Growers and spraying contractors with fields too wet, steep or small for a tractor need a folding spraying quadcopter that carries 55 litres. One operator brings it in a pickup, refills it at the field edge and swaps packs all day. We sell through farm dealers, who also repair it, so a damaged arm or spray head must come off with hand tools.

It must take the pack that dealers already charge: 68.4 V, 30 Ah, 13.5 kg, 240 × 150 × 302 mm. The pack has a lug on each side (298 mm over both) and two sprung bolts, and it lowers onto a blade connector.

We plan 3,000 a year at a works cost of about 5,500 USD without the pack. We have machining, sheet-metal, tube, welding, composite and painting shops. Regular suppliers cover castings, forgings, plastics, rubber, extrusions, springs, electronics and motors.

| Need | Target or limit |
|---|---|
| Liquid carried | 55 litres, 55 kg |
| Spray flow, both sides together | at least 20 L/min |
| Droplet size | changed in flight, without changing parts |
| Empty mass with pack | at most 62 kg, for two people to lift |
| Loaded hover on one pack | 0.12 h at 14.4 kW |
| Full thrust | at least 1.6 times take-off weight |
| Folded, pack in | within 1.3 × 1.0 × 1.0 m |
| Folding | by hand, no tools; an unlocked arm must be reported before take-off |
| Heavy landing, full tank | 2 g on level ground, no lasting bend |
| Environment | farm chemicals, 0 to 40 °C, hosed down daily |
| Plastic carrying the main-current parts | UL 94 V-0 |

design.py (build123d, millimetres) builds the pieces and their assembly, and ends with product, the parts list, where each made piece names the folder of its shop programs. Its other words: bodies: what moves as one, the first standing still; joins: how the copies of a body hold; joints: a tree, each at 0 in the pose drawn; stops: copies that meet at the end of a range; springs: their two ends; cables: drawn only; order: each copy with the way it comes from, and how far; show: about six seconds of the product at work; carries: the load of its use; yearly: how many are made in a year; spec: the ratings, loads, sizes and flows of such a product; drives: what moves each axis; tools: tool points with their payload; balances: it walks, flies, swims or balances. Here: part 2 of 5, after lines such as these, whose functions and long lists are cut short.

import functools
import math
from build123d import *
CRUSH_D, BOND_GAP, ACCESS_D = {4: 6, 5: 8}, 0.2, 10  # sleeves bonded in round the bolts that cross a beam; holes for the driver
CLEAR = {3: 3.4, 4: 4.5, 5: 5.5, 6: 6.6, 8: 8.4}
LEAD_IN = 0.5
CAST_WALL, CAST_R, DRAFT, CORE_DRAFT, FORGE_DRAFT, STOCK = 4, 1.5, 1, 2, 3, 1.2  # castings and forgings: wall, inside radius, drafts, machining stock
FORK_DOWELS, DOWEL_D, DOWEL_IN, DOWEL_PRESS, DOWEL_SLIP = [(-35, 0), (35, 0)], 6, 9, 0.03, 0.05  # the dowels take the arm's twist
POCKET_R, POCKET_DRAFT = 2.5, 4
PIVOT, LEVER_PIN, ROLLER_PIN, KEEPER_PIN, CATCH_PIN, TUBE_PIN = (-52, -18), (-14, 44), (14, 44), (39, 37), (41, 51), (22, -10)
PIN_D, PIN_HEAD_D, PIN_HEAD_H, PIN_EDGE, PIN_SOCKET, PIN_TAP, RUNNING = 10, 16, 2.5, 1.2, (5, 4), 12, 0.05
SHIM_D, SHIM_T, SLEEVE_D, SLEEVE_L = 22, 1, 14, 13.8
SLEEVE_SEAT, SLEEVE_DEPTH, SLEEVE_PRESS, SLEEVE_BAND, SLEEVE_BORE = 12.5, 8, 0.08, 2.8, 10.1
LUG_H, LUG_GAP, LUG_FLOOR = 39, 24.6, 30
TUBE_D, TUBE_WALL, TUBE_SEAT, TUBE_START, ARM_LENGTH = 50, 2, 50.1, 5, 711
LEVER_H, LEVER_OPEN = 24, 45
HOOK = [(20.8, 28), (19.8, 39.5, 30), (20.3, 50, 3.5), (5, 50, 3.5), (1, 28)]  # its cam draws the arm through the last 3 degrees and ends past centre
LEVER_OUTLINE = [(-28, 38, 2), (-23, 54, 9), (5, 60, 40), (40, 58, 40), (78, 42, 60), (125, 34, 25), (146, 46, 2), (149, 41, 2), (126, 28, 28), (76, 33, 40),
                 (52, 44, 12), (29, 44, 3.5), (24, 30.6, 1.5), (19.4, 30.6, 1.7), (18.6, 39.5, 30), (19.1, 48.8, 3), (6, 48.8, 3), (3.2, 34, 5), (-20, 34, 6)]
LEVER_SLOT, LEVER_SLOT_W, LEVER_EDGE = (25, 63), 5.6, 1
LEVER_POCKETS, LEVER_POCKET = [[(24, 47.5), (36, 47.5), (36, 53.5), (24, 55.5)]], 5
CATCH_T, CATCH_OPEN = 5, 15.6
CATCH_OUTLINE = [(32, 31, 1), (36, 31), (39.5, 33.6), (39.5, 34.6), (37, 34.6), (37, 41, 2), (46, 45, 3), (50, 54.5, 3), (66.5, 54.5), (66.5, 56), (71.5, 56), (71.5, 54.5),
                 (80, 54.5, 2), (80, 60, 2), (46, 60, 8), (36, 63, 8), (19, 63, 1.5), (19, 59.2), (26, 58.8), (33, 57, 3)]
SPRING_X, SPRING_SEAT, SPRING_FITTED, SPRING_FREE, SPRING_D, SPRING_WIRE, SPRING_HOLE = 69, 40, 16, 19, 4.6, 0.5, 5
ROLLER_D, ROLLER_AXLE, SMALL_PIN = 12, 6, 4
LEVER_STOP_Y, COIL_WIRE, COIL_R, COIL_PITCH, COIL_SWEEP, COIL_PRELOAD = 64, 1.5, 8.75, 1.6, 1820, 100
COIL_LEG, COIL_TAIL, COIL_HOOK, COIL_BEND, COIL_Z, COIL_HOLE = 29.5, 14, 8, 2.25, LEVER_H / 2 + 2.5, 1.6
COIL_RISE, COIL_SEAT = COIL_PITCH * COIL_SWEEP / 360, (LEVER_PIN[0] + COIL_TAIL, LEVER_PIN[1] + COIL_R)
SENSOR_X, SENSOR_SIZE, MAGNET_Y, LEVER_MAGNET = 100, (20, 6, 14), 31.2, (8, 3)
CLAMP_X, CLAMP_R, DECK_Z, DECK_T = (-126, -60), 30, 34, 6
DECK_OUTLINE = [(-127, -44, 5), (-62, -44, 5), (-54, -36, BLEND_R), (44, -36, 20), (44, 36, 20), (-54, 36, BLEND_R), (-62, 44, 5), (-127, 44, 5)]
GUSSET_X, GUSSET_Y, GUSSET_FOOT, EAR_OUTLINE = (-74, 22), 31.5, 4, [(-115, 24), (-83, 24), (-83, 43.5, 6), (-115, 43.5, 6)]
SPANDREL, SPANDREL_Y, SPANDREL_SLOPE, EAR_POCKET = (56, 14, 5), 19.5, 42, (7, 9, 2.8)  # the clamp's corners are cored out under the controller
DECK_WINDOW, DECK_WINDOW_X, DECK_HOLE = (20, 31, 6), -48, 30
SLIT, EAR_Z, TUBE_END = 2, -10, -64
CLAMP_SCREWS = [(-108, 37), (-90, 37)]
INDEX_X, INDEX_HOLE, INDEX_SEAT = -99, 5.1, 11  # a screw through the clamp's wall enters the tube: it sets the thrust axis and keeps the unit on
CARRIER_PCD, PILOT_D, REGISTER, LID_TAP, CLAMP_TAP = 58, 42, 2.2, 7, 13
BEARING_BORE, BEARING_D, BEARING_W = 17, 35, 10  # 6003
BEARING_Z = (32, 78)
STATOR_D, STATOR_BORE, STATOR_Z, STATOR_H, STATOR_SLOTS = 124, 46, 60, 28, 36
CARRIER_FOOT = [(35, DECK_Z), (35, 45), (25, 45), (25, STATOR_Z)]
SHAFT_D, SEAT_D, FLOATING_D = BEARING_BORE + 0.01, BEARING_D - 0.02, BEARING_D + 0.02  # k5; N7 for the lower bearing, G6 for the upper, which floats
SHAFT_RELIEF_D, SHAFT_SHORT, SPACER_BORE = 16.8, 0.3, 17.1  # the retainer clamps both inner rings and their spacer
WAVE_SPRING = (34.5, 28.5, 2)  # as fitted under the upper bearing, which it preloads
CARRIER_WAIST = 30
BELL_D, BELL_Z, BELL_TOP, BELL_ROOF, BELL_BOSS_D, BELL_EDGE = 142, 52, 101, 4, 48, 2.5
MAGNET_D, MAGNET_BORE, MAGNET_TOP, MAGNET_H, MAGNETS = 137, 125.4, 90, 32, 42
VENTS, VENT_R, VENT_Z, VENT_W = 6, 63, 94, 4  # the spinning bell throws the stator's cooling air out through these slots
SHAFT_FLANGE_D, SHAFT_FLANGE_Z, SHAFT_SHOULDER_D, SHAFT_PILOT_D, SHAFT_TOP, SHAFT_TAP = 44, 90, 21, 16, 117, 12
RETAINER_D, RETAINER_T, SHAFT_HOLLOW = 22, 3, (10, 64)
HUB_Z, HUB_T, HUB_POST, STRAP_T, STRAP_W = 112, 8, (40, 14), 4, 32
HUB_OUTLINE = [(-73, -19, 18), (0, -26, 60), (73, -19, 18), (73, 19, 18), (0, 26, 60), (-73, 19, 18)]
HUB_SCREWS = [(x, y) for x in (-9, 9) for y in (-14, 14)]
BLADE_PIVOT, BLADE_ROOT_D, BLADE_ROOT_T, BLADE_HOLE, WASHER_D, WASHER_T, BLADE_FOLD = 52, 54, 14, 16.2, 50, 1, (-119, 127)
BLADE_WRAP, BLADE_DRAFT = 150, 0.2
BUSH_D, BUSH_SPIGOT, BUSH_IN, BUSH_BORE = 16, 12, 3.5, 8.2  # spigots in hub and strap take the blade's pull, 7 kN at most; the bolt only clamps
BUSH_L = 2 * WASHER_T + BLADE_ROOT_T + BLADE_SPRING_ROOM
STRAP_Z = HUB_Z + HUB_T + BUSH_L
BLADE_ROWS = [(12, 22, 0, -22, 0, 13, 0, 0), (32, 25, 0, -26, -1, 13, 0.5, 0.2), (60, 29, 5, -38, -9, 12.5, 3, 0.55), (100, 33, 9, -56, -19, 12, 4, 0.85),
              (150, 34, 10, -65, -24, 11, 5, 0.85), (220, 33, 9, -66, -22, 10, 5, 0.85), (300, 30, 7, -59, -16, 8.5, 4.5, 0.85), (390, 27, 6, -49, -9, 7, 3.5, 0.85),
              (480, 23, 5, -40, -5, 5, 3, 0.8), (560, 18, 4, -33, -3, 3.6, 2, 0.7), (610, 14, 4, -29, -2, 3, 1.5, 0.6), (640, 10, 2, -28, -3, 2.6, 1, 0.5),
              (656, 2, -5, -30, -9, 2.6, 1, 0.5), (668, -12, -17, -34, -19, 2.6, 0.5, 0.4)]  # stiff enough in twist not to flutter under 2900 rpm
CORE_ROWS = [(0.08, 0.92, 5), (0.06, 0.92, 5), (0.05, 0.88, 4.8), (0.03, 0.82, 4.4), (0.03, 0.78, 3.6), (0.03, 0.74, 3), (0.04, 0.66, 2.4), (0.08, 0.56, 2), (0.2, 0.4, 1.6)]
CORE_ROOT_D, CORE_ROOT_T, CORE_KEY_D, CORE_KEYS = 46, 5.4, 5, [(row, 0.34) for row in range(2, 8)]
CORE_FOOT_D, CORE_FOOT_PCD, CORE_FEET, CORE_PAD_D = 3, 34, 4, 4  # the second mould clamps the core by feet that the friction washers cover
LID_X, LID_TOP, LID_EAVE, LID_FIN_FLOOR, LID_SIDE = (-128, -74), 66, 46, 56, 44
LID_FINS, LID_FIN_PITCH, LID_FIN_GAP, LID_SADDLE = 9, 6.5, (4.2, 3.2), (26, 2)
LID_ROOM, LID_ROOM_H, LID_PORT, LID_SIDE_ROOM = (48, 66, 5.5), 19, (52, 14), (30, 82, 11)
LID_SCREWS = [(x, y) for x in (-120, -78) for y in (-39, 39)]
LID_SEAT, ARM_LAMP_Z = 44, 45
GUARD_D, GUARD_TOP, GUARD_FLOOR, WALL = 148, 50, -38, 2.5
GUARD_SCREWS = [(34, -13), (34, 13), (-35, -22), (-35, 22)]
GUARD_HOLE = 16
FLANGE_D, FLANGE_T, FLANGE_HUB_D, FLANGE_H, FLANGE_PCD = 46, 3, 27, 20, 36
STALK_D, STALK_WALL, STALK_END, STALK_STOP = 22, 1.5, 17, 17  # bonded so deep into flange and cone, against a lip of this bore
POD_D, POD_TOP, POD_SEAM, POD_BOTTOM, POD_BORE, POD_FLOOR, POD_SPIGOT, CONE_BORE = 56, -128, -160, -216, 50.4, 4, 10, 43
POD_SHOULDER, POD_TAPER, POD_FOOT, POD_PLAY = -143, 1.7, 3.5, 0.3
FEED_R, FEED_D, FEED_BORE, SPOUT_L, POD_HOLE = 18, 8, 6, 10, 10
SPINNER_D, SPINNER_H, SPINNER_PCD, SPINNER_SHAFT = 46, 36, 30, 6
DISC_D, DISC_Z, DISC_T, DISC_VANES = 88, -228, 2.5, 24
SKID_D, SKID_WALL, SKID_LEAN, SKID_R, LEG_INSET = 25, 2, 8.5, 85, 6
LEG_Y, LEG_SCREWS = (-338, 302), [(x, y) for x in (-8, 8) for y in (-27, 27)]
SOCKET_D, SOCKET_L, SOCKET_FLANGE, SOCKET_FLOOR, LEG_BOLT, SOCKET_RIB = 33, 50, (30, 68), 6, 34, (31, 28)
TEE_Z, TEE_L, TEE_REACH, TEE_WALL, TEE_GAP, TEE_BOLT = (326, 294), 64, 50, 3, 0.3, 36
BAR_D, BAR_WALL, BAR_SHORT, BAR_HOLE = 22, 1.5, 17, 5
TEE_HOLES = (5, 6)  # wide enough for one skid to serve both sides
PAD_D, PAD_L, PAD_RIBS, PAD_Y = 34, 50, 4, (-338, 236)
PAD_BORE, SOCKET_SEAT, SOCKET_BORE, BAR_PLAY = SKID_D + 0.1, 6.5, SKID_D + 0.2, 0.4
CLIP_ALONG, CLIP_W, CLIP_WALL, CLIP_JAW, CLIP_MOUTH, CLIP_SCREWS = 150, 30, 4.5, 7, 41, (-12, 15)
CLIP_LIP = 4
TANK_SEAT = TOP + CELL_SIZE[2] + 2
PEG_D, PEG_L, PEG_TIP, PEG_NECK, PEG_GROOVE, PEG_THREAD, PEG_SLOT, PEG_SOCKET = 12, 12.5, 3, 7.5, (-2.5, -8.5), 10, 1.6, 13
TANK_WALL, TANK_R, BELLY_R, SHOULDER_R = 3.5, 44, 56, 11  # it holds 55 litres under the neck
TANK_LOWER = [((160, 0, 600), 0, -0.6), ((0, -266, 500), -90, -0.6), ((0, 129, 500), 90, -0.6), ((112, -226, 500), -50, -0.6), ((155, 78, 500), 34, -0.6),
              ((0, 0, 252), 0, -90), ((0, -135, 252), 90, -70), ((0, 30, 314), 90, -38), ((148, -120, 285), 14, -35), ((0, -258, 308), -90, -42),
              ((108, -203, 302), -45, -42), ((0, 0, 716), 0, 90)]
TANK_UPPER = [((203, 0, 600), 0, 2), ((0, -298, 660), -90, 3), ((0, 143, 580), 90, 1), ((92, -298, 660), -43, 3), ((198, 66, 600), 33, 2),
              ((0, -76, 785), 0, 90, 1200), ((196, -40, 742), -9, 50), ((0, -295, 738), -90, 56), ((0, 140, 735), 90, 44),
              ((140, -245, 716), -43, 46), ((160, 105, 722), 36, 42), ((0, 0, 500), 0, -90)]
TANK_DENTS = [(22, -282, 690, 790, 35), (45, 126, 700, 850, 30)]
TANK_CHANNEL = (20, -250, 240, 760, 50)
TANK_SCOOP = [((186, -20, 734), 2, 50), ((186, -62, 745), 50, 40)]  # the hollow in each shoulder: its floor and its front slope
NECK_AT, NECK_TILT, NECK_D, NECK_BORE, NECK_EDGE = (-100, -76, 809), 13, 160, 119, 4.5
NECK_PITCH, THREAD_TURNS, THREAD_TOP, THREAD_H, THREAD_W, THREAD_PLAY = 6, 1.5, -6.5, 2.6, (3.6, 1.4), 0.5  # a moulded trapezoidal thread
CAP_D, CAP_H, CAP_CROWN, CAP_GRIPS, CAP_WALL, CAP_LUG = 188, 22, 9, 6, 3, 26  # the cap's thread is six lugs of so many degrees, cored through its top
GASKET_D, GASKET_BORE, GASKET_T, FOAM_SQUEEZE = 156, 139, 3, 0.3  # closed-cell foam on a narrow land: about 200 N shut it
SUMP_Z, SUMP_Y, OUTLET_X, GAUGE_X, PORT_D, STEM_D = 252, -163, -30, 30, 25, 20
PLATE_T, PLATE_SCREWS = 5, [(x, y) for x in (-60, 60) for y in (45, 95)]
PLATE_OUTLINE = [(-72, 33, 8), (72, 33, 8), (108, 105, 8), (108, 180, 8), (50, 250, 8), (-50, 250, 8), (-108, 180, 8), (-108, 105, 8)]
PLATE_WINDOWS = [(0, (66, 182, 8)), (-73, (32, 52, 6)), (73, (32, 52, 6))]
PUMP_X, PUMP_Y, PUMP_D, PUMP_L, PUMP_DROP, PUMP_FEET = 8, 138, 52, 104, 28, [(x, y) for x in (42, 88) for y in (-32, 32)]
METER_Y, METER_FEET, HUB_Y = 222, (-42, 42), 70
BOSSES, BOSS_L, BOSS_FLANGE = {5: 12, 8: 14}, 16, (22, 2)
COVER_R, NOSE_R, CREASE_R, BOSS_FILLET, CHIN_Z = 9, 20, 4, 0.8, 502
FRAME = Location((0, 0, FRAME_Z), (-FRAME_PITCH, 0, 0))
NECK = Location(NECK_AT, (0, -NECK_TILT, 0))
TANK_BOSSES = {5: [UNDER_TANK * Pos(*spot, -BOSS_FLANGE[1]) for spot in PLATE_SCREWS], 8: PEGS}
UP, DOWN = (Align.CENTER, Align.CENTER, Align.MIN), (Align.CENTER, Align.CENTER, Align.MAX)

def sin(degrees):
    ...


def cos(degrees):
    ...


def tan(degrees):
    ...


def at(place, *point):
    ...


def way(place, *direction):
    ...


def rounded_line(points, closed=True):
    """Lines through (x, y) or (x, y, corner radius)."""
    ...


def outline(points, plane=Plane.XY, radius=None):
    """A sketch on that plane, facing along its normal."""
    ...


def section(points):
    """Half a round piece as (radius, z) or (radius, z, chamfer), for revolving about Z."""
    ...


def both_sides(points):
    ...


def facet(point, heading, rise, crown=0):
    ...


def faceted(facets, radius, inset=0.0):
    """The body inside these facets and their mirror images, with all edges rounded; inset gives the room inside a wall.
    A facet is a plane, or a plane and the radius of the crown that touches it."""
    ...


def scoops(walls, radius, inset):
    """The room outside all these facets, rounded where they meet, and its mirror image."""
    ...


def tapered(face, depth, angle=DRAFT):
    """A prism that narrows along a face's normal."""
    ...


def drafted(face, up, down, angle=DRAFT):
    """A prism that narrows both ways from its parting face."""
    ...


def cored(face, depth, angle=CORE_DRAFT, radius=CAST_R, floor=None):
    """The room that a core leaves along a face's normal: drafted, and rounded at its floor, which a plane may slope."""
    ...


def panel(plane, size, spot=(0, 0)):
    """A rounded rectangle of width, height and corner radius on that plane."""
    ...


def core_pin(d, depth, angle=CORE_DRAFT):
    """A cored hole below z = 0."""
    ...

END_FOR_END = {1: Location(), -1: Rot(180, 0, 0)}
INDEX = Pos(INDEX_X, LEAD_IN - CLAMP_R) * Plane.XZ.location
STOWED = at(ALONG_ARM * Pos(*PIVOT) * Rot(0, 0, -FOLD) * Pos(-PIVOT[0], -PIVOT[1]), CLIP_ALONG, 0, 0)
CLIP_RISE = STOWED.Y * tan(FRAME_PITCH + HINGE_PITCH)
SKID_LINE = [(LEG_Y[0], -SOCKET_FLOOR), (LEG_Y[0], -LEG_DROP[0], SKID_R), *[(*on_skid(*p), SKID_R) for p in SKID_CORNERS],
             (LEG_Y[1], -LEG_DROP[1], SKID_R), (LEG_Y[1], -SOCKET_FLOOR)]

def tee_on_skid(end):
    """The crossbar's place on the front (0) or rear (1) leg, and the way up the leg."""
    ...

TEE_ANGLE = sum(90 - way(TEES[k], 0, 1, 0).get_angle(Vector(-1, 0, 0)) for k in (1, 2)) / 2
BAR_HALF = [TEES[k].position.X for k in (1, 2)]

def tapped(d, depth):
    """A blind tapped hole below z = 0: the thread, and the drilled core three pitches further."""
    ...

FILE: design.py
def ring(outside, bore, height, edge=0.0):
    with BuildPart() as piece:
        with BuildSketch():
            Circle(outside / 2)
            Circle(bore / 2, mode=Mode.SUBTRACT)
        extrude(amount=height)
        if edge:
            chamfer(piece.edges().filter_by(GeomType.CIRCLE), edge)
    return piece.part


def make_hinge_shim():
    return ring(SHIM_D, PIN_D + 0.3, SHIM_T)


SLEEVE_FIT = (SLEEVE_SEAT + SLEEVE_PRESS) / 2
SLEEVE_PROFILE = [(SLEEVE_BORE / 2, 0), (SLEEVE_BORE / 2 + SLEEVE_L * tan(0.6), SLEEVE_L), (SLEEVE_D / 2 - SLEEVE_L * tan(DRAFT), SLEEVE_L), (SLEEVE_D / 2, 0), (SLEEVE_FIT, 0),
                  (SLEEVE_FIT, -SLEEVE_BAND), (SLEEVE_FIT - 0.1, -SLEEVE_DEPTH), (SLEEVE_BORE / 2 + SLEEVE_DEPTH * tan(0.6), -SLEEVE_DEPTH)]


def make_lever_sleeve():
    with BuildPart() as sleeve:
        revolve(section(SLEEVE_PROFILE), Axis.Z)
    return sleeve.part


def lever_slot():
    """The slot for the catch, cored from the lever's back."""
    with BuildPart() as slot:
        with BuildSketch(Plane.ZX.offset(LUG_FLOOR)), Locations((0, sum(LEVER_SLOT) / 2)):
            SlotOverall(LEVER_SLOT[1] - LEVER_SLOT[0], LEVER_SLOT_W, 90)
        extrude(amount=70, taper=-DRAFT)
    return slot.part


@functools.cache
def lock_lever_casting():
    with BuildPart() as lever:
        extrude(outline(LEVER_OUTLINE), LEVER_H / 2, taper=1.5)
        fillet(lever.edges().group_by(Axis.Z)[-1], LEVER_EDGE)
        for pocket in LEVER_POCKETS:
            add(cored(-outline(pocket, Plane.XY.offset(LEVER_H / 2), CAST_R), LEVER_POCKET, POCKET_DRAFT, 0.8), mode=Mode.SUBTRACT)
        mirror(about=Plane.XY)
        with Locations(*[Pos(*LEVER_PIN) * face * Pos(0, 0, LEVER_H / 2) for face in END_FOR_END.values()]):
            add(core_pin(SLEEVE_SEAT - 2 * STOCK, LEVER_H / 2, 3), mode=Mode.SUBTRACT)
        add(lever_slot(), mode=Mode.SUBTRACT)
    return lever.part


def make_lock_lever():
    with BuildPart() as lever:
        add(lock_lever_casting())
        extrude(outline(HOOK), LEVER_H, both=True, mode=Mode.SUBTRACT)
        for spot, d in ((LEVER_PIN, SLEEVE_SEAT), (CATCH_PIN, SMALL_PIN - DOWEL_PRESS)):
            with Locations(spot):
                Hole(d / 2)
        with Locations(Plane.XZ.offset(-SPRING_SEAT)), Locations((SPRING_X, 0)):
            Cylinder(SPRING_HOLE / 2, SPRING_FITTED, align=DOWN, mode=Mode.SUBTRACT)
        with Locations(Plane.XZ.offset(-MAGNET_Y - LEVER_MAGNET[1])), Locations((SENSOR_X, 0)):
            Cylinder(LEVER_MAGNET[0] / 2 + 0.05, 2 * LEVER_MAGNET[1], align=UP, mode=Mode.SUBTRACT)
        with Locations((*COIL_SEAT, LEVER_H / 2)):
            Hole(COIL_HOLE / 2, COIL_HOOK - 1)
    return lever.part


COIL_START = Rot(0, 0, COIL_SWEEP) * Pos(-COIL_LEG, COIL_R, COIL_RISE)


def make_lever_spring():
    """The long leg bears on the fork, the hook drops into the lever; the coils are drawn as a ring."""
    with BuildPart() as spring:
        with BuildSketch(Plane.YZ), Locations((COIL_R, 0)):
            Circle(COIL_WIRE / 2)
        sweep(path=Plane.XZ.offset(-COIL_R) * rounded_line([(0, 0), (COIL_TAIL, 0, COIL_BEND), (COIL_TAIL, -COIL_HOOK)], closed=False))
        with Locations((0, 0, -COIL_PITCH / 2)):
            add(ring(2 * COIL_R + COIL_PITCH, 2 * COIL_R - COIL_PITCH, COIL_RISE + COIL_PITCH))
        with Locations(COIL_START * Plane.YZ.location):
            Cylinder(COIL_WIRE / 2, COIL_LEG, align=UP)
    return spring.part


def make_release_catch():
    with BuildPart() as catch:
        extrude(outline(CATCH_OUTLINE), CATCH_T)
        with Locations(CATCH_PIN):
            Hole((SMALL_PIN + 0.1) / 2)
    return catch.part


def make_catch_spring():
    return ring(SPRING_D, SPRING_D - 2 * SPRING_WIRE, SPRING_FITTED)


ROLLER_PROFILE = [(0, 0), (0, LEVER_H), (ROLLER_D / 2, LEVER_H, LEAD_IN), (ROLLER_D / 2, 0)]


def make_lock_roller():
    with BuildPart() as roller:
        revolve(section(ROLLER_PROFILE), Axis.Z)
        Hole((ROLLER_AXLE + 0.1) / 2)
    return roller.part


def make_arm_clip():
    """X stands off the beam; the jaws open along X, round the folded tube."""
    x, y, out = STOWED.X, -CLIP_RISE, TUBE_D / 2 + CLIP_JAW
    throat = math.sqrt(TUBE_D ** 2 - CLIP_MOUTH ** 2) / 2 + LEAD_IN
    with BuildPart() as clip:
        with BuildSketch() as side_view:
            Rectangle(CLIP_WALL, 54, align=(Align.MIN, Align.CENTER))
            for foot, angle in (((CLIP_WALL / 2 + 1, 3), 270), ((CLIP_WALL / 2 + 1, 24), 225), ((CLIP_WALL / 2 + 1, 24), 165)):
                head = Vector(x, y) + Vector(cos(angle), sin(angle)) * (out - CLIP_JAW)
                SlotCenterPoint((head + Vector(*foot)) / 2, head, CLIP_WALL - 0.5)
            with Locations((x, y)):
                Circle(out)
                Circle(TUBE_D / 2, mode=Mode.SUBTRACT)
                Polygon((0, -CLIP_MOUTH / 2), (throat, -CLIP_MOUTH / 2), (out, -out), (out, out), (throat, CLIP_MOUTH / 2), (0, CLIP_MOUTH / 2), align=None, mode=Mode.SUBTRACT)
                with Locations((out + throat + CLIP_LIP, 0)):
                    Rectangle(2 * out, 2 * out, mode=Mode.SUBTRACT)
        extrude(side_view.sketch, CLIP_W / 2, both=True)
        with Locations(Plane.YZ), Locations(*[(s, 0) for s in CLIP_SCREWS]):
            Cylinder(CLEAR[4] / 2, CLIP_WALL, align=UP, mode=Mode.SUBTRACT)
    return clip.part


# Power unit

UNDER_DECK = DECK_Z - DECK_T


def clamp_core(out=2):
    """The tube's seat and the cable way behind it, as cast, from so far outside the clamp."""
    with BuildPart() as core, Locations(Plane.ZY.offset(out - CLAMP_X[0])):
        for d, end in ((TUBE_SEAT - 2 * STOCK, TUBE_END - STOCK), (TUBE_D - 2 * TUBE_WALL, CLAMP_X[1] + 1)):
            add(core_pin(d + 2 * out * tan(DRAFT), end - CLAMP_X[0] + out, DRAFT))
    return core.part


def deck_pockets():
    top = Plane.XY.offset(DECK_Z + STOCK)
    floors = {side: facet((0, 0, 0), -90 * side, SPANDREL_SLOPE - 90).offset(1 - CLAMP_R) for side in (-1, 1)}
    return [cored(-panel(top, EAR_POCKET, (INDEX_X, CLAMP_SCREWS[0][1] - 2)), UNDER_DECK),
            *[cored(-panel(top, SPANDREL, (sum(CLAMP_X) / 2, side * SPANDREL_Y)), DECK_Z, radius=1, floor=floor) for side, floor in floors.items()]]


@functools.cache
def motor_base_casting():
    under, top, middle = Plane.XY.offset(UNDER_DECK), Plane.XY.offset(DECK_Z + STOCK), sum(CLAMP_X) / 2
    with BuildPart() as clamp:
        extrude(outline(both_sides([(CLAMP_R + UNDER_DECK * tan(DRAFT), UNDER_DECK), (CLAMP_R * (1 - tan(DRAFT)), -CLAMP_R, CLAMP_R - 0.1)]), Plane.YZ.offset(middle)), TUBE_D, both=True)
        for x, heading in zip(CLAMP_X, (180, 0)):
            split(bisect_by=facet((x, 0, 0), heading, -DRAFT), keep=Keep.BOTTOM)
    with BuildPart() as gussets:
        for side in (-1, 1):
            add(tapered(-panel(under, (GUSSET_X[1] - GUSSET_X[0], CAST_WALL + 0.5, 2), (sum(GUSSET_X) / 2, side * GUSSET_Y)), UNDER_DECK - GUSSET_FOOT))
        split(bisect_by=facet((CLAMP_X[1], 0, GUSSET_FOOT), 0, -75), keep=Keep.BOTTOM)
    with BuildPart() as base:
        extrude(outline(DECK_OUTLINE, under), DECK_T + STOCK, taper=CORE_DRAFT)
        add([clamp.part, gussets.part])
        add(tapered(-outline(EAR_OUTLINE, under), UNDER_DECK - EAR_Z))
        add(deck_pockets(), mode=Mode.SUBTRACT)
        add(tapered(-panel(top, DECK_WINDOW, (DECK_WINDOW_X, 0)), DECK_T + STOCK, POCKET_DRAFT), mode=Mode.SUBTRACT)
        with Locations(top):
            add(core_pin(DECK_HOLE + 1, DECK_T + STOCK, POCKET_DRAFT), mode=Mode.SUBTRACT)
        add(clamp_core(), mode=Mode.SUBTRACT)
    return base.part


def make_motor_base():
    with BuildPart() as base:
        add(motor_base_casting())
        split(bisect_by=Plane.XY.offset(DECK_Z), keep=Keep.BOTTOM)
        with Locations(Plane.YZ.offset(TUBE_END)):
            Cylinder(TUBE_SEAT / 2, 2 * TUBE_D, align=DOWN, mode=Mode.SUBTRACT)
            Box(TUBE_D, SLIT, 3 * TUBE_D, align=(Align.MIN, Align.CENTER, Align.CENTER), mode=Mode.SUBTRACT)
        with Locations((0, 0, DECK_Z)):
            Cylinder(PILOT_D / 2, REGISTER, align=DOWN, mode=Mode.SUBTRACT)
            with PolarLocations(CARRIER_PCD / 2, 4, 45):
                Hole(CLEAR[5] / 2)
            with Locations(*GUARD_SCREWS):
                Hole(2)
            with Locations(*LID_SCREWS):
                add(tapped(3, LID_TAP), mode=Mode.SUBTRACT)
        with Locations(*CLAMP_SCREWS):
            Cylinder(CLEAR[5] / 2, TUBE_D, align=DOWN, mode=Mode.SUBTRACT)
            add(tapped(5, CLAMP_TAP), rotation=(180, 0, 0), mode=Mode.SUBTRACT)
        with Locations(INDEX):
            Hole(2.5, TUBE_D / 2)
            Cylinder(INDEX_SEAT / 2, 2, align=UP, mode=Mode.SUBTRACT)
    return base.part


@functools.cache
def guard_body(inset=0.0):
    """A shallow cup under the bell, on a keel that runs along the arm."""
    r = GUARD_D / 2 - inset
    with BuildPart() as body:
        add(faceted([facet((48, 0, 0), 0, -2), facet((0, -80, 0), -90, -1.5), facet((31, -75, 0), -48, -1.5), facet((47, 0, -22), 0, -42), facet((0, -76, -16), -90, -35),
                     facet((0, 0, GUARD_FLOOR), 0, -90), facet((0, 150, 0), 90, 0), facet((0, 0, 90), 0, 90)], COVER_R, inset), rotation=(0, 0, 90))
        revolve(outline([(0, 70), (r + 0.5, 70), (r - 1, 10 + inset / 2, COVER_R - inset), (40, -16 + inset * 1.3), (0, -16 + inset * 1.3)], Plane.XZ).rotate(Axis.Z, 180), Axis.Z)
        fillet(body.edges(Select.NEW), CAST_R + inset)
    return body.part


GUARD_END = facet((-54.5, 0, GUARD_FLOOR), 0, 3)


def make_motor_guard():
    high = UNDER_DECK - GUARD_FLOOR
    with BuildPart() as guard:
        add(guard_body())
        add(guard_body(WALL), mode=Mode.SUBTRACT)
        split(bisect_by=Plane.XY.offset(GUARD_TOP), keep=Keep.BOTTOM)
        split(bisect_by=GUARD_END)
        with Locations((0, 0, GUARD_FLOOR)):
            with Locations(*GUARD_SCREWS):
                with Locations((0, 0, 1)):
                    Cone(7.5, 6.4, high - 1, align=UP)
                fillet(guard.edges(Select.NEW), WALL / 2)
                Cone(5.3, 4.2, high - WALL, align=UP, mode=Mode.SUBTRACT)
                Hole(CLEAR[4] / 2)
            Hole(GUARD_HOLE / 2)
            with PolarLocations(FLANGE_PCD / 2, 4, 45):
                Hole(CLEAR[3] / 2)
    return guard.part


WAVE_SEAT = BEARING_Z[1] - WAVE_SPRING[2]
CARRIER_PROFILE = [((PILOT_D - RUNNING) / 2, BEARING_Z[0], LEAD_IN), ((PILOT_D - RUNNING) / 2, DECK_Z), *CARRIER_FOOT,
                   ((STATOR_BORE - RUNNING) / 2, STATOR_Z), ((STATOR_BORE - RUNNING) / 2, BEARING_Z[1] + BEARING_W, LEAD_IN),
                   (FLOATING_D / 2, BEARING_Z[1] + BEARING_W, LEAD_IN), (FLOATING_D / 2, WAVE_SEAT), (CARRIER_WAIST / 2, WAVE_SEAT),
                   (CARRIER_WAIST / 2, BEARING_Z[0] + BEARING_W), (SEAT_D / 2, BEARING_Z[0] + BEARING_W), (SEAT_D / 2, BEARING_Z[0], LEAD_IN)]


def make_stator_carrier():
    with BuildPart() as carrier:
        revolve(section(CARRIER_PROFILE), Axis.Z)
        with PolarLocations(CARRIER_PCD / 2, 4, 45):
            Hole(2.5)
    return carrier.part


SHAFT_END, SPACER_Z = BEARING_Z[0] + SHAFT_SHORT, BEARING_Z[0] + BEARING_W
SPACER_L = BEARING_Z[1] - SPACER_Z
SPACER_PROFILE = [(SPACER_BORE / 2, 0, 0.3), (SPACER_BORE / 2, SPACER_L, 0.3), (SHAFT_SHOULDER_D / 2, SPACER_L), (SHAFT_SHOULDER_D / 2, 0)]
SHAFT_PROFILE = [(0, SHAFT_TOP), (0, SHAFT_END), (SHAFT_D / 2, SHAFT_END, LEAD_IN), (SHAFT_D / 2, BEARING_Z[1] + BEARING_W), (SHAFT_SHOULDER_D / 2, BEARING_Z[1] + BEARING_W),
                 (SHAFT_SHOULDER_D / 2, SHAFT_FLANGE_Z, 1), (SHAFT_FLANGE_D / 2, SHAFT_FLANGE_Z), (SHAFT_FLANGE_D / 2, BELL_TOP - BELL_ROOF),
                 ((SHAFT_PILOT_D - RUNNING) / 2, BELL_TOP - BELL_ROOF), ((SHAFT_PILOT_D - RUNNING) / 2, SHAFT_TOP, LEAD_IN)]


def make_rotor_shaft():
    with BuildPart() as shaft:
        revolve(section(SHAFT_PROFILE), Axis.Z)
        with Locations((0, 0, SPACER_Z)):
            add(ring(SHAFT_SHOULDER_D, SHAFT_RELIEF_D, SPACER_L), mode=Mode.SUBTRACT)
        r, floor = SHAFT_HOLLOW[0] / 2, SHAFT_TOP - SHAFT_HOLLOW[1]
        revolve(section([(0, SHAFT_TOP), (r, SHAFT_TOP), (r, floor), (0, floor - r * tan(20))]), Axis.Z, mode=Mode.SUBTRACT)
        with Locations(*[(*p, SHAFT_FLANGE_Z) for p in HUB_SCREWS]):
            Hole(2.5)
        with Locations(Pos(0, 0, SHAFT_END) * Rot(180, 0, 0)):
            add(tapped(6, SHAFT_TAP), mode=Mode.SUBTRACT)
    return shaft.part


def make_bearing_spacer():
    with BuildPart() as spacer:
        revolve(section(SPACER_PROFILE), Axis.Z)
    return spacer.part


def make_shaft_retainer():
    return ring(RETAINER_D, CLEAR[6], RETAINER_T)


BELL_PROFILE = [(BELL_D / 2, BELL_Z, LEAD_IN), (BELL_D / 2, BELL_TOP, BELL_EDGE), (BELL_BOSS_D / 2, BELL_TOP), (BELL_BOSS_D / 2, HUB_Z),
                (SHAFT_PILOT_D / 2, HUB_Z), (SHAFT_PILOT_D / 2, BELL_TOP - BELL_ROOF, LEAD_IN), (MAGNET_D / 2 - 2, BELL_TOP - BELL_ROOF),
                (MAGNET_D / 2 - 2, MAGNET_TOP), (MAGNET_D / 2, MAGNET_TOP), (MAGNET_D / 2, BELL_Z, LEAD_IN)]


def make_rotor_bell():
    with BuildPart() as bell:
        revolve(section(BELL_PROFILE), Axis.Z)
        with Locations(*HUB_SCREWS):
            Hole(CLEAR[5] / 2)
        with Locations((0, 0, VENT_Z)), PolarLocations(VENT_R, VENTS):
            Box(BELL_D, BELL_D, VENT_W, align=(Align.MIN, Align.CENTER, Align.CENTER), mode=Mode.SUBTRACT)
    return bell.part


def blade_hub_forging():
    with BuildPart() as hub:
        add(drafted(outline(HUB_OUTLINE, Plane.XY.offset(HUB_T / 2)), HUB_T / 2 + STOCK, HUB_T / 2 + STOCK, FORGE_DRAFT))
        with BuildSketch(Plane.XY.offset(HUB_T)):
            SlotOverall(*[size + 4 * STOCK for size in HUB_POST])
        extrude(amount=STRAP_Z - HUB_Z - HUB_T + STOCK, taper=FORGE_DRAFT)
        fillet(hub.edges(Select.NEW) + hub.edges().group_by(Axis.Z)[-1], 2)
    return hub.part


def make_blade_hub():
    with BuildPart() as hub:
        add(drafted(outline(HUB_OUTLINE, Plane.XY.offset(HUB_T / 2)), HUB_T / 2, HUB_T / 2, FORGE_DRAFT))
        with BuildSketch():
            SlotOverall(*HUB_POST)
        extrude(amount=STRAP_Z - HUB_Z)
        Cylinder(SHAFT_PILOT_D / 2, SHAFT_TOP - HUB_Z + 1, align=UP, mode=Mode.SUBTRACT)
        Cone(SHAFT_PILOT_D / 2 + LEAD_IN, SHAFT_PILOT_D / 2, LEAD_IN, align=UP, mode=Mode.SUBTRACT)
        with Locations(*HUB_SCREWS):
            Hole(CLEAR[5] / 2)
        with Locations((0, 0, HUB_T)), GridLocations(2 * BLADE_PIVOT, 0, 2, 1):
            CounterBoreHole(CLEAR[8] / 2, BUSH_SPIGOT / 2, BUSH_IN + LEAD_IN)
    return hub.part


def make_hub_strap():
    with BuildPart() as strap:
        with BuildSketch():
            SlotCenterToCenter(2 * BLADE_PIVOT, STRAP_W)
        extrude(amount=STRAP_T)
        with GridLocations(2 * BLADE_PIVOT, 0, 2, 1):
            Hole(BUSH_SPIGOT / 2)
    return strap.part


BUSH_FIT = (BUSH_SPIGOT - DOWEL_PRESS) / 2
BUSH_PROFILE = [(0, -BUSH_IN), (0, BUSH_L + STRAP_T), (BUSH_FIT, BUSH_L + STRAP_T, 0.3), (BUSH_FIT, BUSH_L), (BUSH_D / 2, BUSH_L), (BUSH_D / 2, 0), (BUSH_FIT, 0), (BUSH_FIT, -BUSH_IN, LEAD_IN)]


def make_blade_bush():
    with BuildPart() as bush:
        revolve(section(BUSH_PROFILE), Axis.Z)
        Hole(BUSH_BORE / 2)
    return bush.part


def make_friction_washer():
    return ring(WASHER_D, BUSH_D + 0.3, WASHER_T)


def blade_point(row, along, side=0.0):
    """A point of a blade's section: along runs from the leading edge (0) to the trailing edge (1), side from the lower face (-1) to the upper (1)."""
    x, y0, z0, y1, z1, thick, camber, taper = row
    half = thick / 2 * side * (1 - taper * along) / (1 - 0.42 * taper)
    return Vector(x, y0 + (y1 - y0) * along, z0 + (z1 - z0) * along + 4 * camber * along * (1 - along) + half)


def blade_section(row, core=None):
    """One curve round the leading edge, closed by the blunt trailing edge."""
    turns, points = range(-BLADE_WRAP, BLADE_WRAP + 1, 30), []
    for t in turns:
        along = (1 - cos(t)) / (1 - cos(BLADE_WRAP))
        if core:
            start, end, thick = core
            points.append(blade_point(row, start + (end - start) * along) + Vector(0, 0, thick / 2 * sin(t)))
        else:
            points.append(blade_point(row, along, sin(t)))
    return Face(Wire([Edge.make_spline(points, parameters=list(turns)), Edge.make_line(points[-1], points[0])]))


@functools.cache
def blade_skin():
    with BuildPart() as skin:
        loft([blade_section(row) for row in BLADE_ROWS])
    return skin.part


def with_root(skin, d, thick):
    with BuildPart() as body:
        add(skin)
        revolve(section([(0, -thick / 2), (d / 2 - BLADE_DRAFT, -thick / 2, LEAD_IN), (d / 2, 0), (d / 2 - BLADE_DRAFT, thick / 2, LEAD_IN), (0, thick / 2)]).rotate(Axis.Z, 180), Axis.Z)
        Hole(BLADE_HOLE / 2)
    return body.part


def whole_blade():
    return with_root(blade_skin(), BLADE_ROOT_D, BLADE_ROOT_T)


@functools.cache
def make_ccw_blade_core():
    with BuildPart() as tongue:
        loft([blade_section(row, core) for row, core in zip(BLADE_ROWS, CORE_ROWS)], ruled=True)
    with BuildPart() as core:
        add(with_root(tongue.part, CORE_ROOT_D, CORE_ROOT_T))
        with PolarLocations(CORE_FOOT_PCD / 2, CORE_FEET, 180 / CORE_FEET):
            Cylinder(CORE_FOOT_D / 2, BLADE_ROOT_T)
        with Locations(Plane.YZ.offset(-CORE_ROOT_D / 2 - LEAD_IN)):
            Cylinder(CORE_PAD_D / 2, CORE_PAD_D, align=UP)  # the gate's pad
        with Locations(*[blade_point(BLADE_ROWS[row], along) for row, along in CORE_KEYS]):
            Hole(CORE_KEY_D / 2)
    return core.part


def make_cw_blade_core():
    with BuildPart() as core:
        mirror(make_ccw_blade_core(), Plane.XZ)
    return core.part


@functools.cache
def make_ccw_blade():
    with BuildPart() as blade:
        add(whole_blade())
        add(make_ccw_blade_core(), mode=Mode.SUBTRACT)
    return blade.part


def make_cw_blade():
    with BuildPart() as blade:
        mirror(make_ccw_blade(), Plane.XZ)
    return blade.part


def lid_outline():
    """The section of the controller's lid, with its cooling fins."""
    gaps, (mouth, floor) = [(k - (LID_FINS - 1) / 2) * LID_FIN_PITCH for k in range(LID_FINS)], LID_FIN_GAP
    fins = [p for y in gaps for p in ((y - mouth / 2, LID_TOP), (y - floor / 2, LID_FIN_FLOOR, 1), (y + floor / 2, LID_FIN_FLOOR, 1), (y + mouth / 2, LID_TOP))]
    eave = LID_SIDE - (LID_EAVE - DECK_Z) * tan(CORE_DRAFT)
    return [(-LID_SIDE, DECK_Z), (-eave, LID_EAVE, 6), (-31, LID_TOP), *fins, (31, LID_TOP), (eave, LID_EAVE, 6), (LID_SIDE, DECK_Z)]


LID_ENDS = [facet((x, 0, DECK_Z), heading, lean) for x, heading, lean in zip(LID_X, (180, 0), (DRAFT, 3))]
ARM_LAMP = Pos(LID_X[0], 0, DECK_Z) * Rot(0, DRAFT, 0) * Pos(0, 0, ARM_LAMP_Z - DECK_Z) * Plane.YZ.location * Rot(180, 0, 0)


def lid_room():
    """The room for the controller, the cored sides and the cable port."""
    rim, middle = Plane.XY.offset(DECK_Z), (sum(LID_X) / 2, 0)
    with BuildPart() as room:
        add(cored(panel(rim, LID_ROOM, middle), LID_ROOM_H))
        add(cored(panel(rim, (*LID_SIDE_ROOM[:2], 3), middle), LID_SIDE_ROOM[2], 3))
        add(cored(panel(rim, (20, LID_PORT[0] + 2, 3), (LID_X[1], 0)), LID_PORT[1], 3))
    return room.part


def controller_lid_casting():
    with BuildPart() as lid:
        extrude(outline(lid_outline(), Plane.YZ.offset(LID_X[0])), LID_X[1] - LID_X[0])
        for end in LID_ENDS:
            split(bisect_by=end, keep=Keep.BOTTOM)
        add(lid_room(), mode=Mode.SUBTRACT)
        add(tapered(-panel(Plane.XY.offset(LID_TOP), (LID_SADDLE[0], 2 * LID_SIDE, 3), (sum(LID_X) / 2, 0)), LID_SADDLE[1], 20), mode=Mode.SUBTRACT)
        for x, y in LID_SCREWS:
            middle = (x + math.copysign(6.5, x - sum(LID_X) / 2), y + math.copysign(6.5, y))
            add(tapered(-panel(Plane.XY.offset(LID_TOP), (21, 21, 4), middle), LID_TOP - LID_SEAT, CORE_DRAFT), mode=Mode.SUBTRACT)
            with Locations((x, y, LID_SEAT)):
                add(core_pin(CLEAR[3] + 0.7, LID_SEAT - DECK_Z), mode=Mode.SUBTRACT)
    return lid.part


def make_controller_lid():
    with BuildPart() as lid:
        add(controller_lid_casting())
        with Locations(ARM_LAMP):
            Hole(4, 6)  # for the arm lamp's stem
    return lid.part


# Nozzle

STALK_TOP, STALK_FOOT = GUARD_FLOOR - FLANGE_H + STALK_END, POD_TOP - STALK_END
STALK_SEAT = (STALK_D + BOND_GAP) / 2
STALK_MOUTH = STALK_SEAT + STALK_END * tan(0.6)
FLANGE_PROFILE = [(STALK_MOUTH, GUARD_FLOOR - FLANGE_H), (STALK_SEAT, STALK_TOP), (STALK_STOP / 2, STALK_TOP), (STALK_STOP / 2, GUARD_FLOOR), (FLANGE_D / 2, GUARD_FLOOR),
                  (FLANGE_D / 2 - 0.1, GUARD_FLOOR - FLANGE_T, 1), (FLANGE_HUB_D / 2 + 0.3, GUARD_FLOOR - FLANGE_T, 1.2), (FLANGE_HUB_D / 2, GUARD_FLOOR - FLANGE_H, 1)]


def pod_r(d, z):
    """The pod narrows from this diameter at its seam toward its foot."""
    return d / 2 - (POD_SEAM - z) * tan(POD_TAPER)


CONE_PROFILE = [(STALK_MOUTH, POD_TOP), (FLANGE_HUB_D / 2 - 0.3, POD_TOP, 1), (FLANGE_HUB_D / 2, POD_SHOULDER, 4), (POD_D / 2 - 0.1, POD_SEAM + 2.5, 3), (POD_D / 2, POD_SEAM),
                ((POD_BORE - POD_PLAY) / 2, POD_SEAM), (pod_r(POD_BORE - POD_PLAY, POD_SEAM - POD_SPIGOT), POD_SEAM - POD_SPIGOT, LEAD_IN), (CONE_BORE / 2, POD_SEAM - POD_SPIGOT),
                (CONE_BORE / 2 - 0.2, POD_SEAM + 4.8, 2), (FLANGE_HUB_D / 2, STALK_FOOT - 2, 2), (STALK_STOP / 2, STALK_FOOT - 2), (STALK_STOP / 2, STALK_FOOT), (STALK_SEAT, STALK_FOOT)]
POD_PROFILE = [(POD_D / 2, POD_SEAM), (pod_r(POD_D, POD_BOTTOM + 6), POD_BOTTOM + 6, 8), (pod_r(POD_D, POD_BOTTOM) - POD_FOOT, POD_BOTTOM), (0, POD_BOTTOM), (0, POD_BOTTOM + POD_FLOOR),
               (pod_r(POD_BORE, POD_BOTTOM + POD_FLOOR), POD_BOTTOM + POD_FLOOR, 0.65), (POD_BORE / 2, POD_SEAM)]
# The pod pushes straight on, with hose and lead connected, and three screws hold it
SEAM_SCREWS = [Rot(0, 0, turn) * Pos(pod_r(POD_D, POD_SEAM - POD_SPIGOT / 2), 0, POD_SEAM - POD_SPIGOT / 2) * Rot(0, POD_TAPER, 0) * Plane.YZ.location for turn in (0, 120, 240)]


def make_nozzle_flange():
    with BuildPart() as flange:
        revolve(outline(FLANGE_PROFILE, Plane.XZ), Axis.Z)
        with PolarLocations(FLANGE_PCD / 2, 4, 45):
            Hole(CLEAR[3] / 2)
    return flange.part


def make_nozzle_stalk():
    return ring(STALK_D, STALK_D - 2 * STALK_WALL, STALK_TOP - STALK_FOOT)


def make_nozzle_cone():
    with BuildPart() as cone:
        revolve(outline(CONE_PROFILE, Plane.XZ), Axis.Z)
        with Locations(*SEAM_SCREWS):
            Hole(1.5, POD_SPIGOT)
    return cone.part

def nozzle_pod_moulding():
    with BuildPart() as pod:
        revolve(outline(POD_PROFILE, Plane.XZ), Axis.Z)
        with Locations((0, 0, POD_BOTTOM)):
            Hole(POD_HOLE / 2)
            with PolarLocations(SPINNER_PCD / 2, 2, 90):
                Hole(CLEAR[3] / 2)
            with Locations((FEED_R, 0)):
                Hole(CLEAR[FEED_D] / 2)
    return pod.part


def make_nozzle_pod():
    with BuildPart() as pod:
        add(nozzle_pod_moulding())
        with Locations(*SEAM_SCREWS):
            Hole(CLEAR[3] / 2, POD_SPIGOT)
    return pod.part


def make_spray_disc():
    """Its top face is z = 0; liquid runs out between the vanes."""
    with BuildPart() as disc:
        revolve(section([(0, 0), (DISC_D / 2 - 0.2, 0), (DISC_D / 2, -DISC_T), (0, -DISC_T)]), Axis.Z)
        with BuildSketch(), PolarLocations(DISC_D / 2 - 11, DISC_VANES):
            Rectangle(20, 1.6)
        extrude(amount=3, taper=3)
        Cone(6, 5.8, 4, align=UP)
        with BuildSketch():
            Circle(SPINNER_SHAFT / 2 + 0.05)
            Rectangle(SPINNER_SHAFT - 0.9, 2 * SPINNER_SHAFT, mode=Mode.INTERSECT)  # two flats carry the torque
        extrude(amount=10, both=True, mode=Mode.SUBTRACT)
    return disc.part


# Landing gear

SOCKET_TOP = Rot(0, SKID_LEAN, 0)


def leg_socket_casting():
    """The leg runs down Z; the top face leans to lie under the corner block."""
    r, (reach, drop) = SOCKET_D / 2 + (LEG_BOLT - BUTTON_HEAD[4] / 2) * tan(DRAFT), SOCKET_RIB
    with BuildPart() as rib:
        add(tapered(-panel(Plane.XY, (CAST_WALL + 0.5, 2 * reach, 2), (LEG_INSET - 1, 0)), drop))
        for side in (-1, 1):
            split(bisect_by=facet((0, side * reach, -SOCKET_SEAT), 90 * side, -38), keep=Keep.BOTTOM)
    with BuildPart() as socket:
        add(tapered(-panel(Plane.XY.offset(SOCKET_SEAT), (*SOCKET_FLANGE, 6), (LEG_INSET - 2, 0)), 3 * SOCKET_SEAT, CORE_DRAFT))
        split(bisect_by=Plane(SOCKET_TOP).offset(-SOCKET_SEAT))
        revolve(section([(0, SOCKET_SEAT), (r + SOCKET_SEAT * tan(DRAFT), SOCKET_SEAT), (r - SOCKET_L * tan(DRAFT), -SOCKET_L, 1), (0, -SOCKET_L)]), Axis.Z)
        add(rib.part)
        split(bisect_by=Plane(SOCKET_TOP), keep=Keep.BOTTOM)
        with Locations(Plane.YX.offset(SOCKET_L)):
            add(core_pin(SOCKET_BORE - STOCK / 2, SOCKET_L - SOCKET_FLOOR - STOCK / 2, DRAFT), mode=Mode.SUBTRACT)
    return socket.part


def make_leg_socket():
    with BuildPart() as socket:
        add(leg_socket_casting())
        with Locations((0, 0, -SOCKET_L)):
            Cylinder(SOCKET_BORE / 2, SOCKET_L - SOCKET_FLOOR, align=UP, mode=Mode.SUBTRACT)
            Cone(SOCKET_BORE / 2 + LEAD_IN, SOCKET_BORE / 2, LEAD_IN, align=UP, mode=Mode.SUBTRACT)
        with Locations(Plane.YZ), Locations((0, -LEG_BOLT)):
            Hole(CLEAR[4] / 2)
        with Locations(SOCKET_TOP * Pos(LEG_INSET, 0)), Locations(*LEG_SCREWS):
            Hole(CLEAR[4] / 2, SOCKET_SEAT)
    return socket.part


def make_skid():
    path = rounded_line(SKID_LINE, closed=False)
    with BuildPart() as skid:
        with BuildSketch(Plane(SKID_LINE[0], z_dir=(0, -1, 0))):
            Circle(SKID_D / 2)
            Circle(SKID_D / 2 - SKID_WALL, mode=Mode.SUBTRACT)
        sweep(path=path)
        for end in (0, 1):
            spot, up = tee_on_skid(end)
            for place, d in ((Pos(LEG_Y[end], -LEG_BOLT), CLEAR[4]), (Plane(spot, z_dir=(up.Y, -up.X, 0)), TEE_HOLES[end])):
                with Locations(place):
                    Cylinder(d / 2, 2 * SKID_D, mode=Mode.SUBTRACT)
    return skid.part


def crossbar(half):
    with BuildPart() as bar:
        with BuildSketch(Plane.YZ):
            Circle(BAR_D / 2)
            Circle(BAR_D / 2 - BAR_WALL, mode=Mode.SUBTRACT)
        extrude(amount=round(half) - BAR_SHORT, both=True)
        with GridLocations(2 * (half - TEE_BOLT), 0, 2, 1):
            Hole(BAR_HOLE / 2)
    return bar.part


def make_front_crossbar():
    return crossbar(BAR_HALF[0])


def make_rear_crossbar():
    return crossbar(BAR_HALF[1])


TEE_SEAT = SKID_D / 2 + TEE_WALL + 0.5


@functools.cache
def make_tee_half():
    """Half a clamp round leg and crossbar, with a web between the two sleeves."""
    branch = Rot(0, 0, TEE_ANGLE) * Plane.YZ.location
    with BuildPart() as tee:
        Cylinder(SKID_D / 2 + TEE_WALL, TEE_L, rotation=(90, 0, 0))
        with Locations(branch):
            Cylinder(BAR_D / 2 + TEE_WALL, TEE_REACH, align=UP)
        tip = [at(Rot(0, 0, TEE_ANGLE), TEE_REACH - 8, y, 0) for y in (-12, 12)]
        extrude(outline([(13, 2 - TEE_L / 2), (tip[0].X, tip[0].Y), (tip[1].X, tip[1].Y), (13, TEE_L / 2 - 2)]), TEE_WALL)
        with Locations((0, 0), at(branch, 0, 0, TEE_BOLT)):
            Cone(6, 5, TEE_SEAT, align=UP)
            Hole(CLEAR[4] / 2)
        for end in (facet((0, TEE_L / 2 - 0.1, 0), 90, 2), facet((0, 0.1 - TEE_L / 2, 0), -90, 2), facet(at(branch, 0, 0, TEE_REACH - 0.1), TEE_ANGLE, 2)):
            split(bisect_by=end, keep=Keep.BOTTOM)
        Cylinder(SKID_D / 2, TEE_L, rotation=(90, 0, 0), mode=Mode.SUBTRACT)
        with Locations(branch):
            Cylinder(BAR_D / 2 + BAR_PLAY, TEE_REACH, align=UP, mode=Mode.SUBTRACT)
        split(bisect_by=Plane.XY.offset(TEE_GAP))
    return tee.part


def make_tee_counterpart():
    with BuildPart() as tee:
        mirror(make_tee_half(), Plane.XY)
    return tee.part


def make_skid_pad():
    step = PAD_L / PAD_RIBS
    ribs = [(PAD_D / 2 - dip, -PAD_L / 2 + k * step + z) for k in range(PAD_RIBS) for z, dip in ((0, 1.5), (2, 0), (step - 2, 0))]
    with BuildPart() as pad:
        revolve(section([(PAD_BORE / 2, -PAD_L / 2), *ribs, (PAD_D / 2 - 1.5, PAD_L / 2), (PAD_BORE / 2, PAD_L / 2)]), Axis.Z)
    return pad.part


# Tank and battery bay

def tank_dent(half, y, low, high, lean, inset):
    inward = math.copysign(90, -y)
    return faceted([facet((0, y, low), inward, 0), facet((half, y, low), math.copysign(lean, -y), 0), facet((0, y, low), inward, lean - 90),
                    facet((0, y, high), inward, 90 - lean), facet((0, y - inward, low), -inward, 0)], COVER_R, -inset)


def thread_rib(foot, crest, start, turn, z):
    """Part of a right-handed thread that runs down from the height z at the angle start; its foot is sunk into the wall."""
    slope = (THREAD_W[0] - THREAD_W[1]) / 2 / THREAD_H
    side = [(foot + math.copysign(LEAD_IN, foot - crest), THREAD_W[0] / 2 + LEAD_IN * slope), (crest, THREAD_W[1] / 2)]
    drop = NECK_PITCH * turn / 360
    with BuildPart() as rib:
        sweep(outline(side + [(r, -w) for r, w in side[::-1]], Plane.XZ), Edge.make_helix(NECK_PITCH, drop, foot), is_frenet=True)
    return Pos(0, 0, z - drop) * Rot(0, 0, start - turn) * rib.part


@functools.cache
def tank_body(inset=0.0):
    shoulder, r = Plane(at(FRAME, 0, 0, TANK_SEAT + BOSS_FLANGE[1] + inset), z_dir=way(FRAME, 0, 0, 1)), NECK_D / 2 - inset
    with BuildPart() as belly:
        add(faceted([facet(*f) for f in TANK_LOWER], BELLY_R, inset))
        add(tank_dent(*TANK_CHANNEL, inset), mode=Mode.SUBTRACT)
        fillet(belly.edges(Select.NEW), SHOULDER_R - inset)
    with BuildPart() as body:
        add(faceted([facet(*f) for f in TANK_UPPER], TANK_R, inset))
        split(bisect_by=shoulder)
        fillet(body.faces().filter_by(shoulder)[0].edges(), SHOULDER_R - inset)
        for scoop in scoops(TANK_SCOOP, TANK_R, inset):
            add(scoop, mode=Mode.SUBTRACT)
            fillet(body.edges(Select.NEW), NOSE_R - inset)
        add(belly.part)
        fillet(body.edges(Select.NEW), 1.2 + inset)
        for dent in TANK_DENTS:
            add(tank_dent(*dent, inset), mode=Mode.SUBTRACT)
            fillet(body.edges(Select.NEW), COVER_R - inset)
        revolve(NECK * outline([(0, -inset), (r, -inset, NECK_EDGE - inset / 2), (r, -110), (0, -110)], Plane.XZ), Axis(NECK_AT, way(NECK, 0, 0, 1)))
        fillet(body.edges(Select.NEW), 2 + inset)
        if not inset:
            add(NECK * thread_rib(r, r + THREAD_H, 90, 360 * THREAD_TURNS, THREAD_TOP))
    return body.part


def make_tank():
    with BuildPart() as tank:
        add(tank_body())
        add(tank_body(TANK_WALL), mode=Mode.SUBTRACT)
        ports = [(NECK, NECK_BORE), (Pos(OUTLET_X, SUMP_Y, SUMP_Z), PORT_D), (Pos(GAUGE_X, SUMP_Y, SUMP_Z), PORT_D)]
        for place, d in ports + [(place, BOSSES[d]) for d, places in TANK_BOSSES.items() for place in places]:
            with Locations(place):
                Cylinder(d / 2, 4 * TANK_WALL, mode=Mode.SUBTRACT)
    return tank.part


PEG_PROFILE = [(0, -PEG_L), (0, PEG_THREAD), (4, PEG_THREAD, 1), (4, 2), (3.1, 2), (3.1, 0), (PEG_D / 2, 0), (PEG_D / 2, PEG_GROOVE[0]), (PEG_NECK / 2, PEG_GROOVE[0]),
               (PEG_NECK / 2, PEG_GROOVE[1]), (PEG_D / 2, PEG_GROOVE[1]), (PEG_D / 2, -PEG_L, PEG_TIP)]


def make_tank_peg():
    with BuildPart() as peg:
        revolve(section(PEG_PROFILE), Axis.Z)
        with Locations((0, 0, -PEG_L)):
            Box(PEG_SLOT, PEG_D, PEG_SLOT, align=UP, mode=Mode.SUBTRACT)
    return peg.part


CAP_LOW, CAP_LIFT, CAP_BORE, LUG_CREST = CAP_WALL - CAP_H, (1 - FOAM_SQUEEZE) * GASKET_T, NECK_D / 2 + THREAD_H + THREAD_PLAY, NECK_D / 2 + THREAD_PLAY
LUG_UNDER = sum(THREAD_W) / 2 - (THREAD_W[0] - THREAD_W[1]) / 2 * THREAD_PLAY / THREAD_H + RUNNING  # the lugs bear on the thread's lower flank
CAP_LUGS = [(90 - turn, THREAD_TOP - LUG_UNDER - CAP_LIFT - NECK_PITCH * turn / 360) for turn in range(4, 360, 360 // CAP_GRIPS)]


def cap_windows():
    """The room over each lug, through which the mould reaches its upper flank."""
    windows = []
    for start, z in CAP_LUGS:
        low = z - NECK_PITCH * CAP_LUG / 720
        with BuildPart() as window:
            side = [(LUG_CREST, low), (CAP_BORE + 0.2, low), (CAP_BORE + 0.5, CAP_CROWN), (LUG_CREST - (CAP_CROWN - low) * tan(POCKET_DRAFT), CAP_CROWN)]
            revolve(outline(side, Plane.XZ).rotate(Axis.Z, start - CAP_LUG - 2), Axis.Z, CAP_LUG + 4)
            for end, heading in ((start, 90), (start - CAP_LUG, -90)):
                split(bisect_by=facet((0, 0, low - THREAD_W[0]), end + heading, -POCKET_DRAFT), keep=Keep.BOTTOM)
        windows.append(window.part)
    return windows


def make_tank_cap():
    """z = 0 is its sealing face; the gasket is stretched over a lip."""
    r, lip = CAP_D / 2, GASKET_BORE / 2 + 0.3
    with BuildPart() as cap:
        revolve(outline([(0, CAP_CROWN), (45, CAP_CROWN, 40), (70, CAP_WALL, 20), (r - 0.6, CAP_WALL, 3), (r, CAP_LOW), (r - 2.4, CAP_LOW), (r - 3, 0, 1.2), (CAP_BORE + 2.8, 0, 1.2),
                         (CAP_BORE + 2.4, CAP_LOW), (CAP_BORE + 0.15, CAP_LOW), (CAP_BORE - 0.1, 0), (lip, 0), (lip, -1.6), (lip - 1.6, -1.6), (lip - 1.8, 0.4),
                         (44.6, CAP_CROWN - CAP_WALL, 37), (0, CAP_CROWN - CAP_WALL)], Plane.XZ), Axis.Z)
        add(cap_windows(), mode=Mode.SUBTRACT)
        for start, z in CAP_LUGS:
            add(thread_rib(CAP_BORE, LUG_CREST, start, CAP_LUG, z))
            loft([outline([(a, -w), (b, -w), (b, w), (a, w)], Plane.XY.offset(z)).rotate(Axis.Z, start + (360 / CAP_GRIPS - CAP_LUG) / 2)
                  for a, b, w, z in ((62, r - 3, 1.6, 2.5), (68, r - 5, 1.1, 14))])
        Hole(6)
    return cap.part


def make_cap_gasket():
    return ring(GASKET_D, GASKET_BORE, GASKET_T)


PLATE_TAPS = [(s * (PUMP_X + x), PUMP_Y + y) for s in (-1, 1) for x, y in PUMP_FEET] + [(x, y) for x in METER_FEET for y in (METER_Y, HUB_Y)]


def pump_plate_blank():
    with BuildSketch() as blank:
        add(outline(PLATE_OUTLINE))
        for x, window in PLATE_WINDOWS:
            with Locations((x, PUMP_Y)):
                RectangleRounded(*window, mode=Mode.SUBTRACT)
    return blank.face()


def make_pump_plate():
    with BuildPart() as plate:
        extrude(pump_plate_blank(), PLATE_T)
        with Locations(*PLATE_SCREWS):
            Hole(CLEAR[5] / 2)
        with Locations(*PLATE_TAPS):
            Hole(2)
    return plate.part
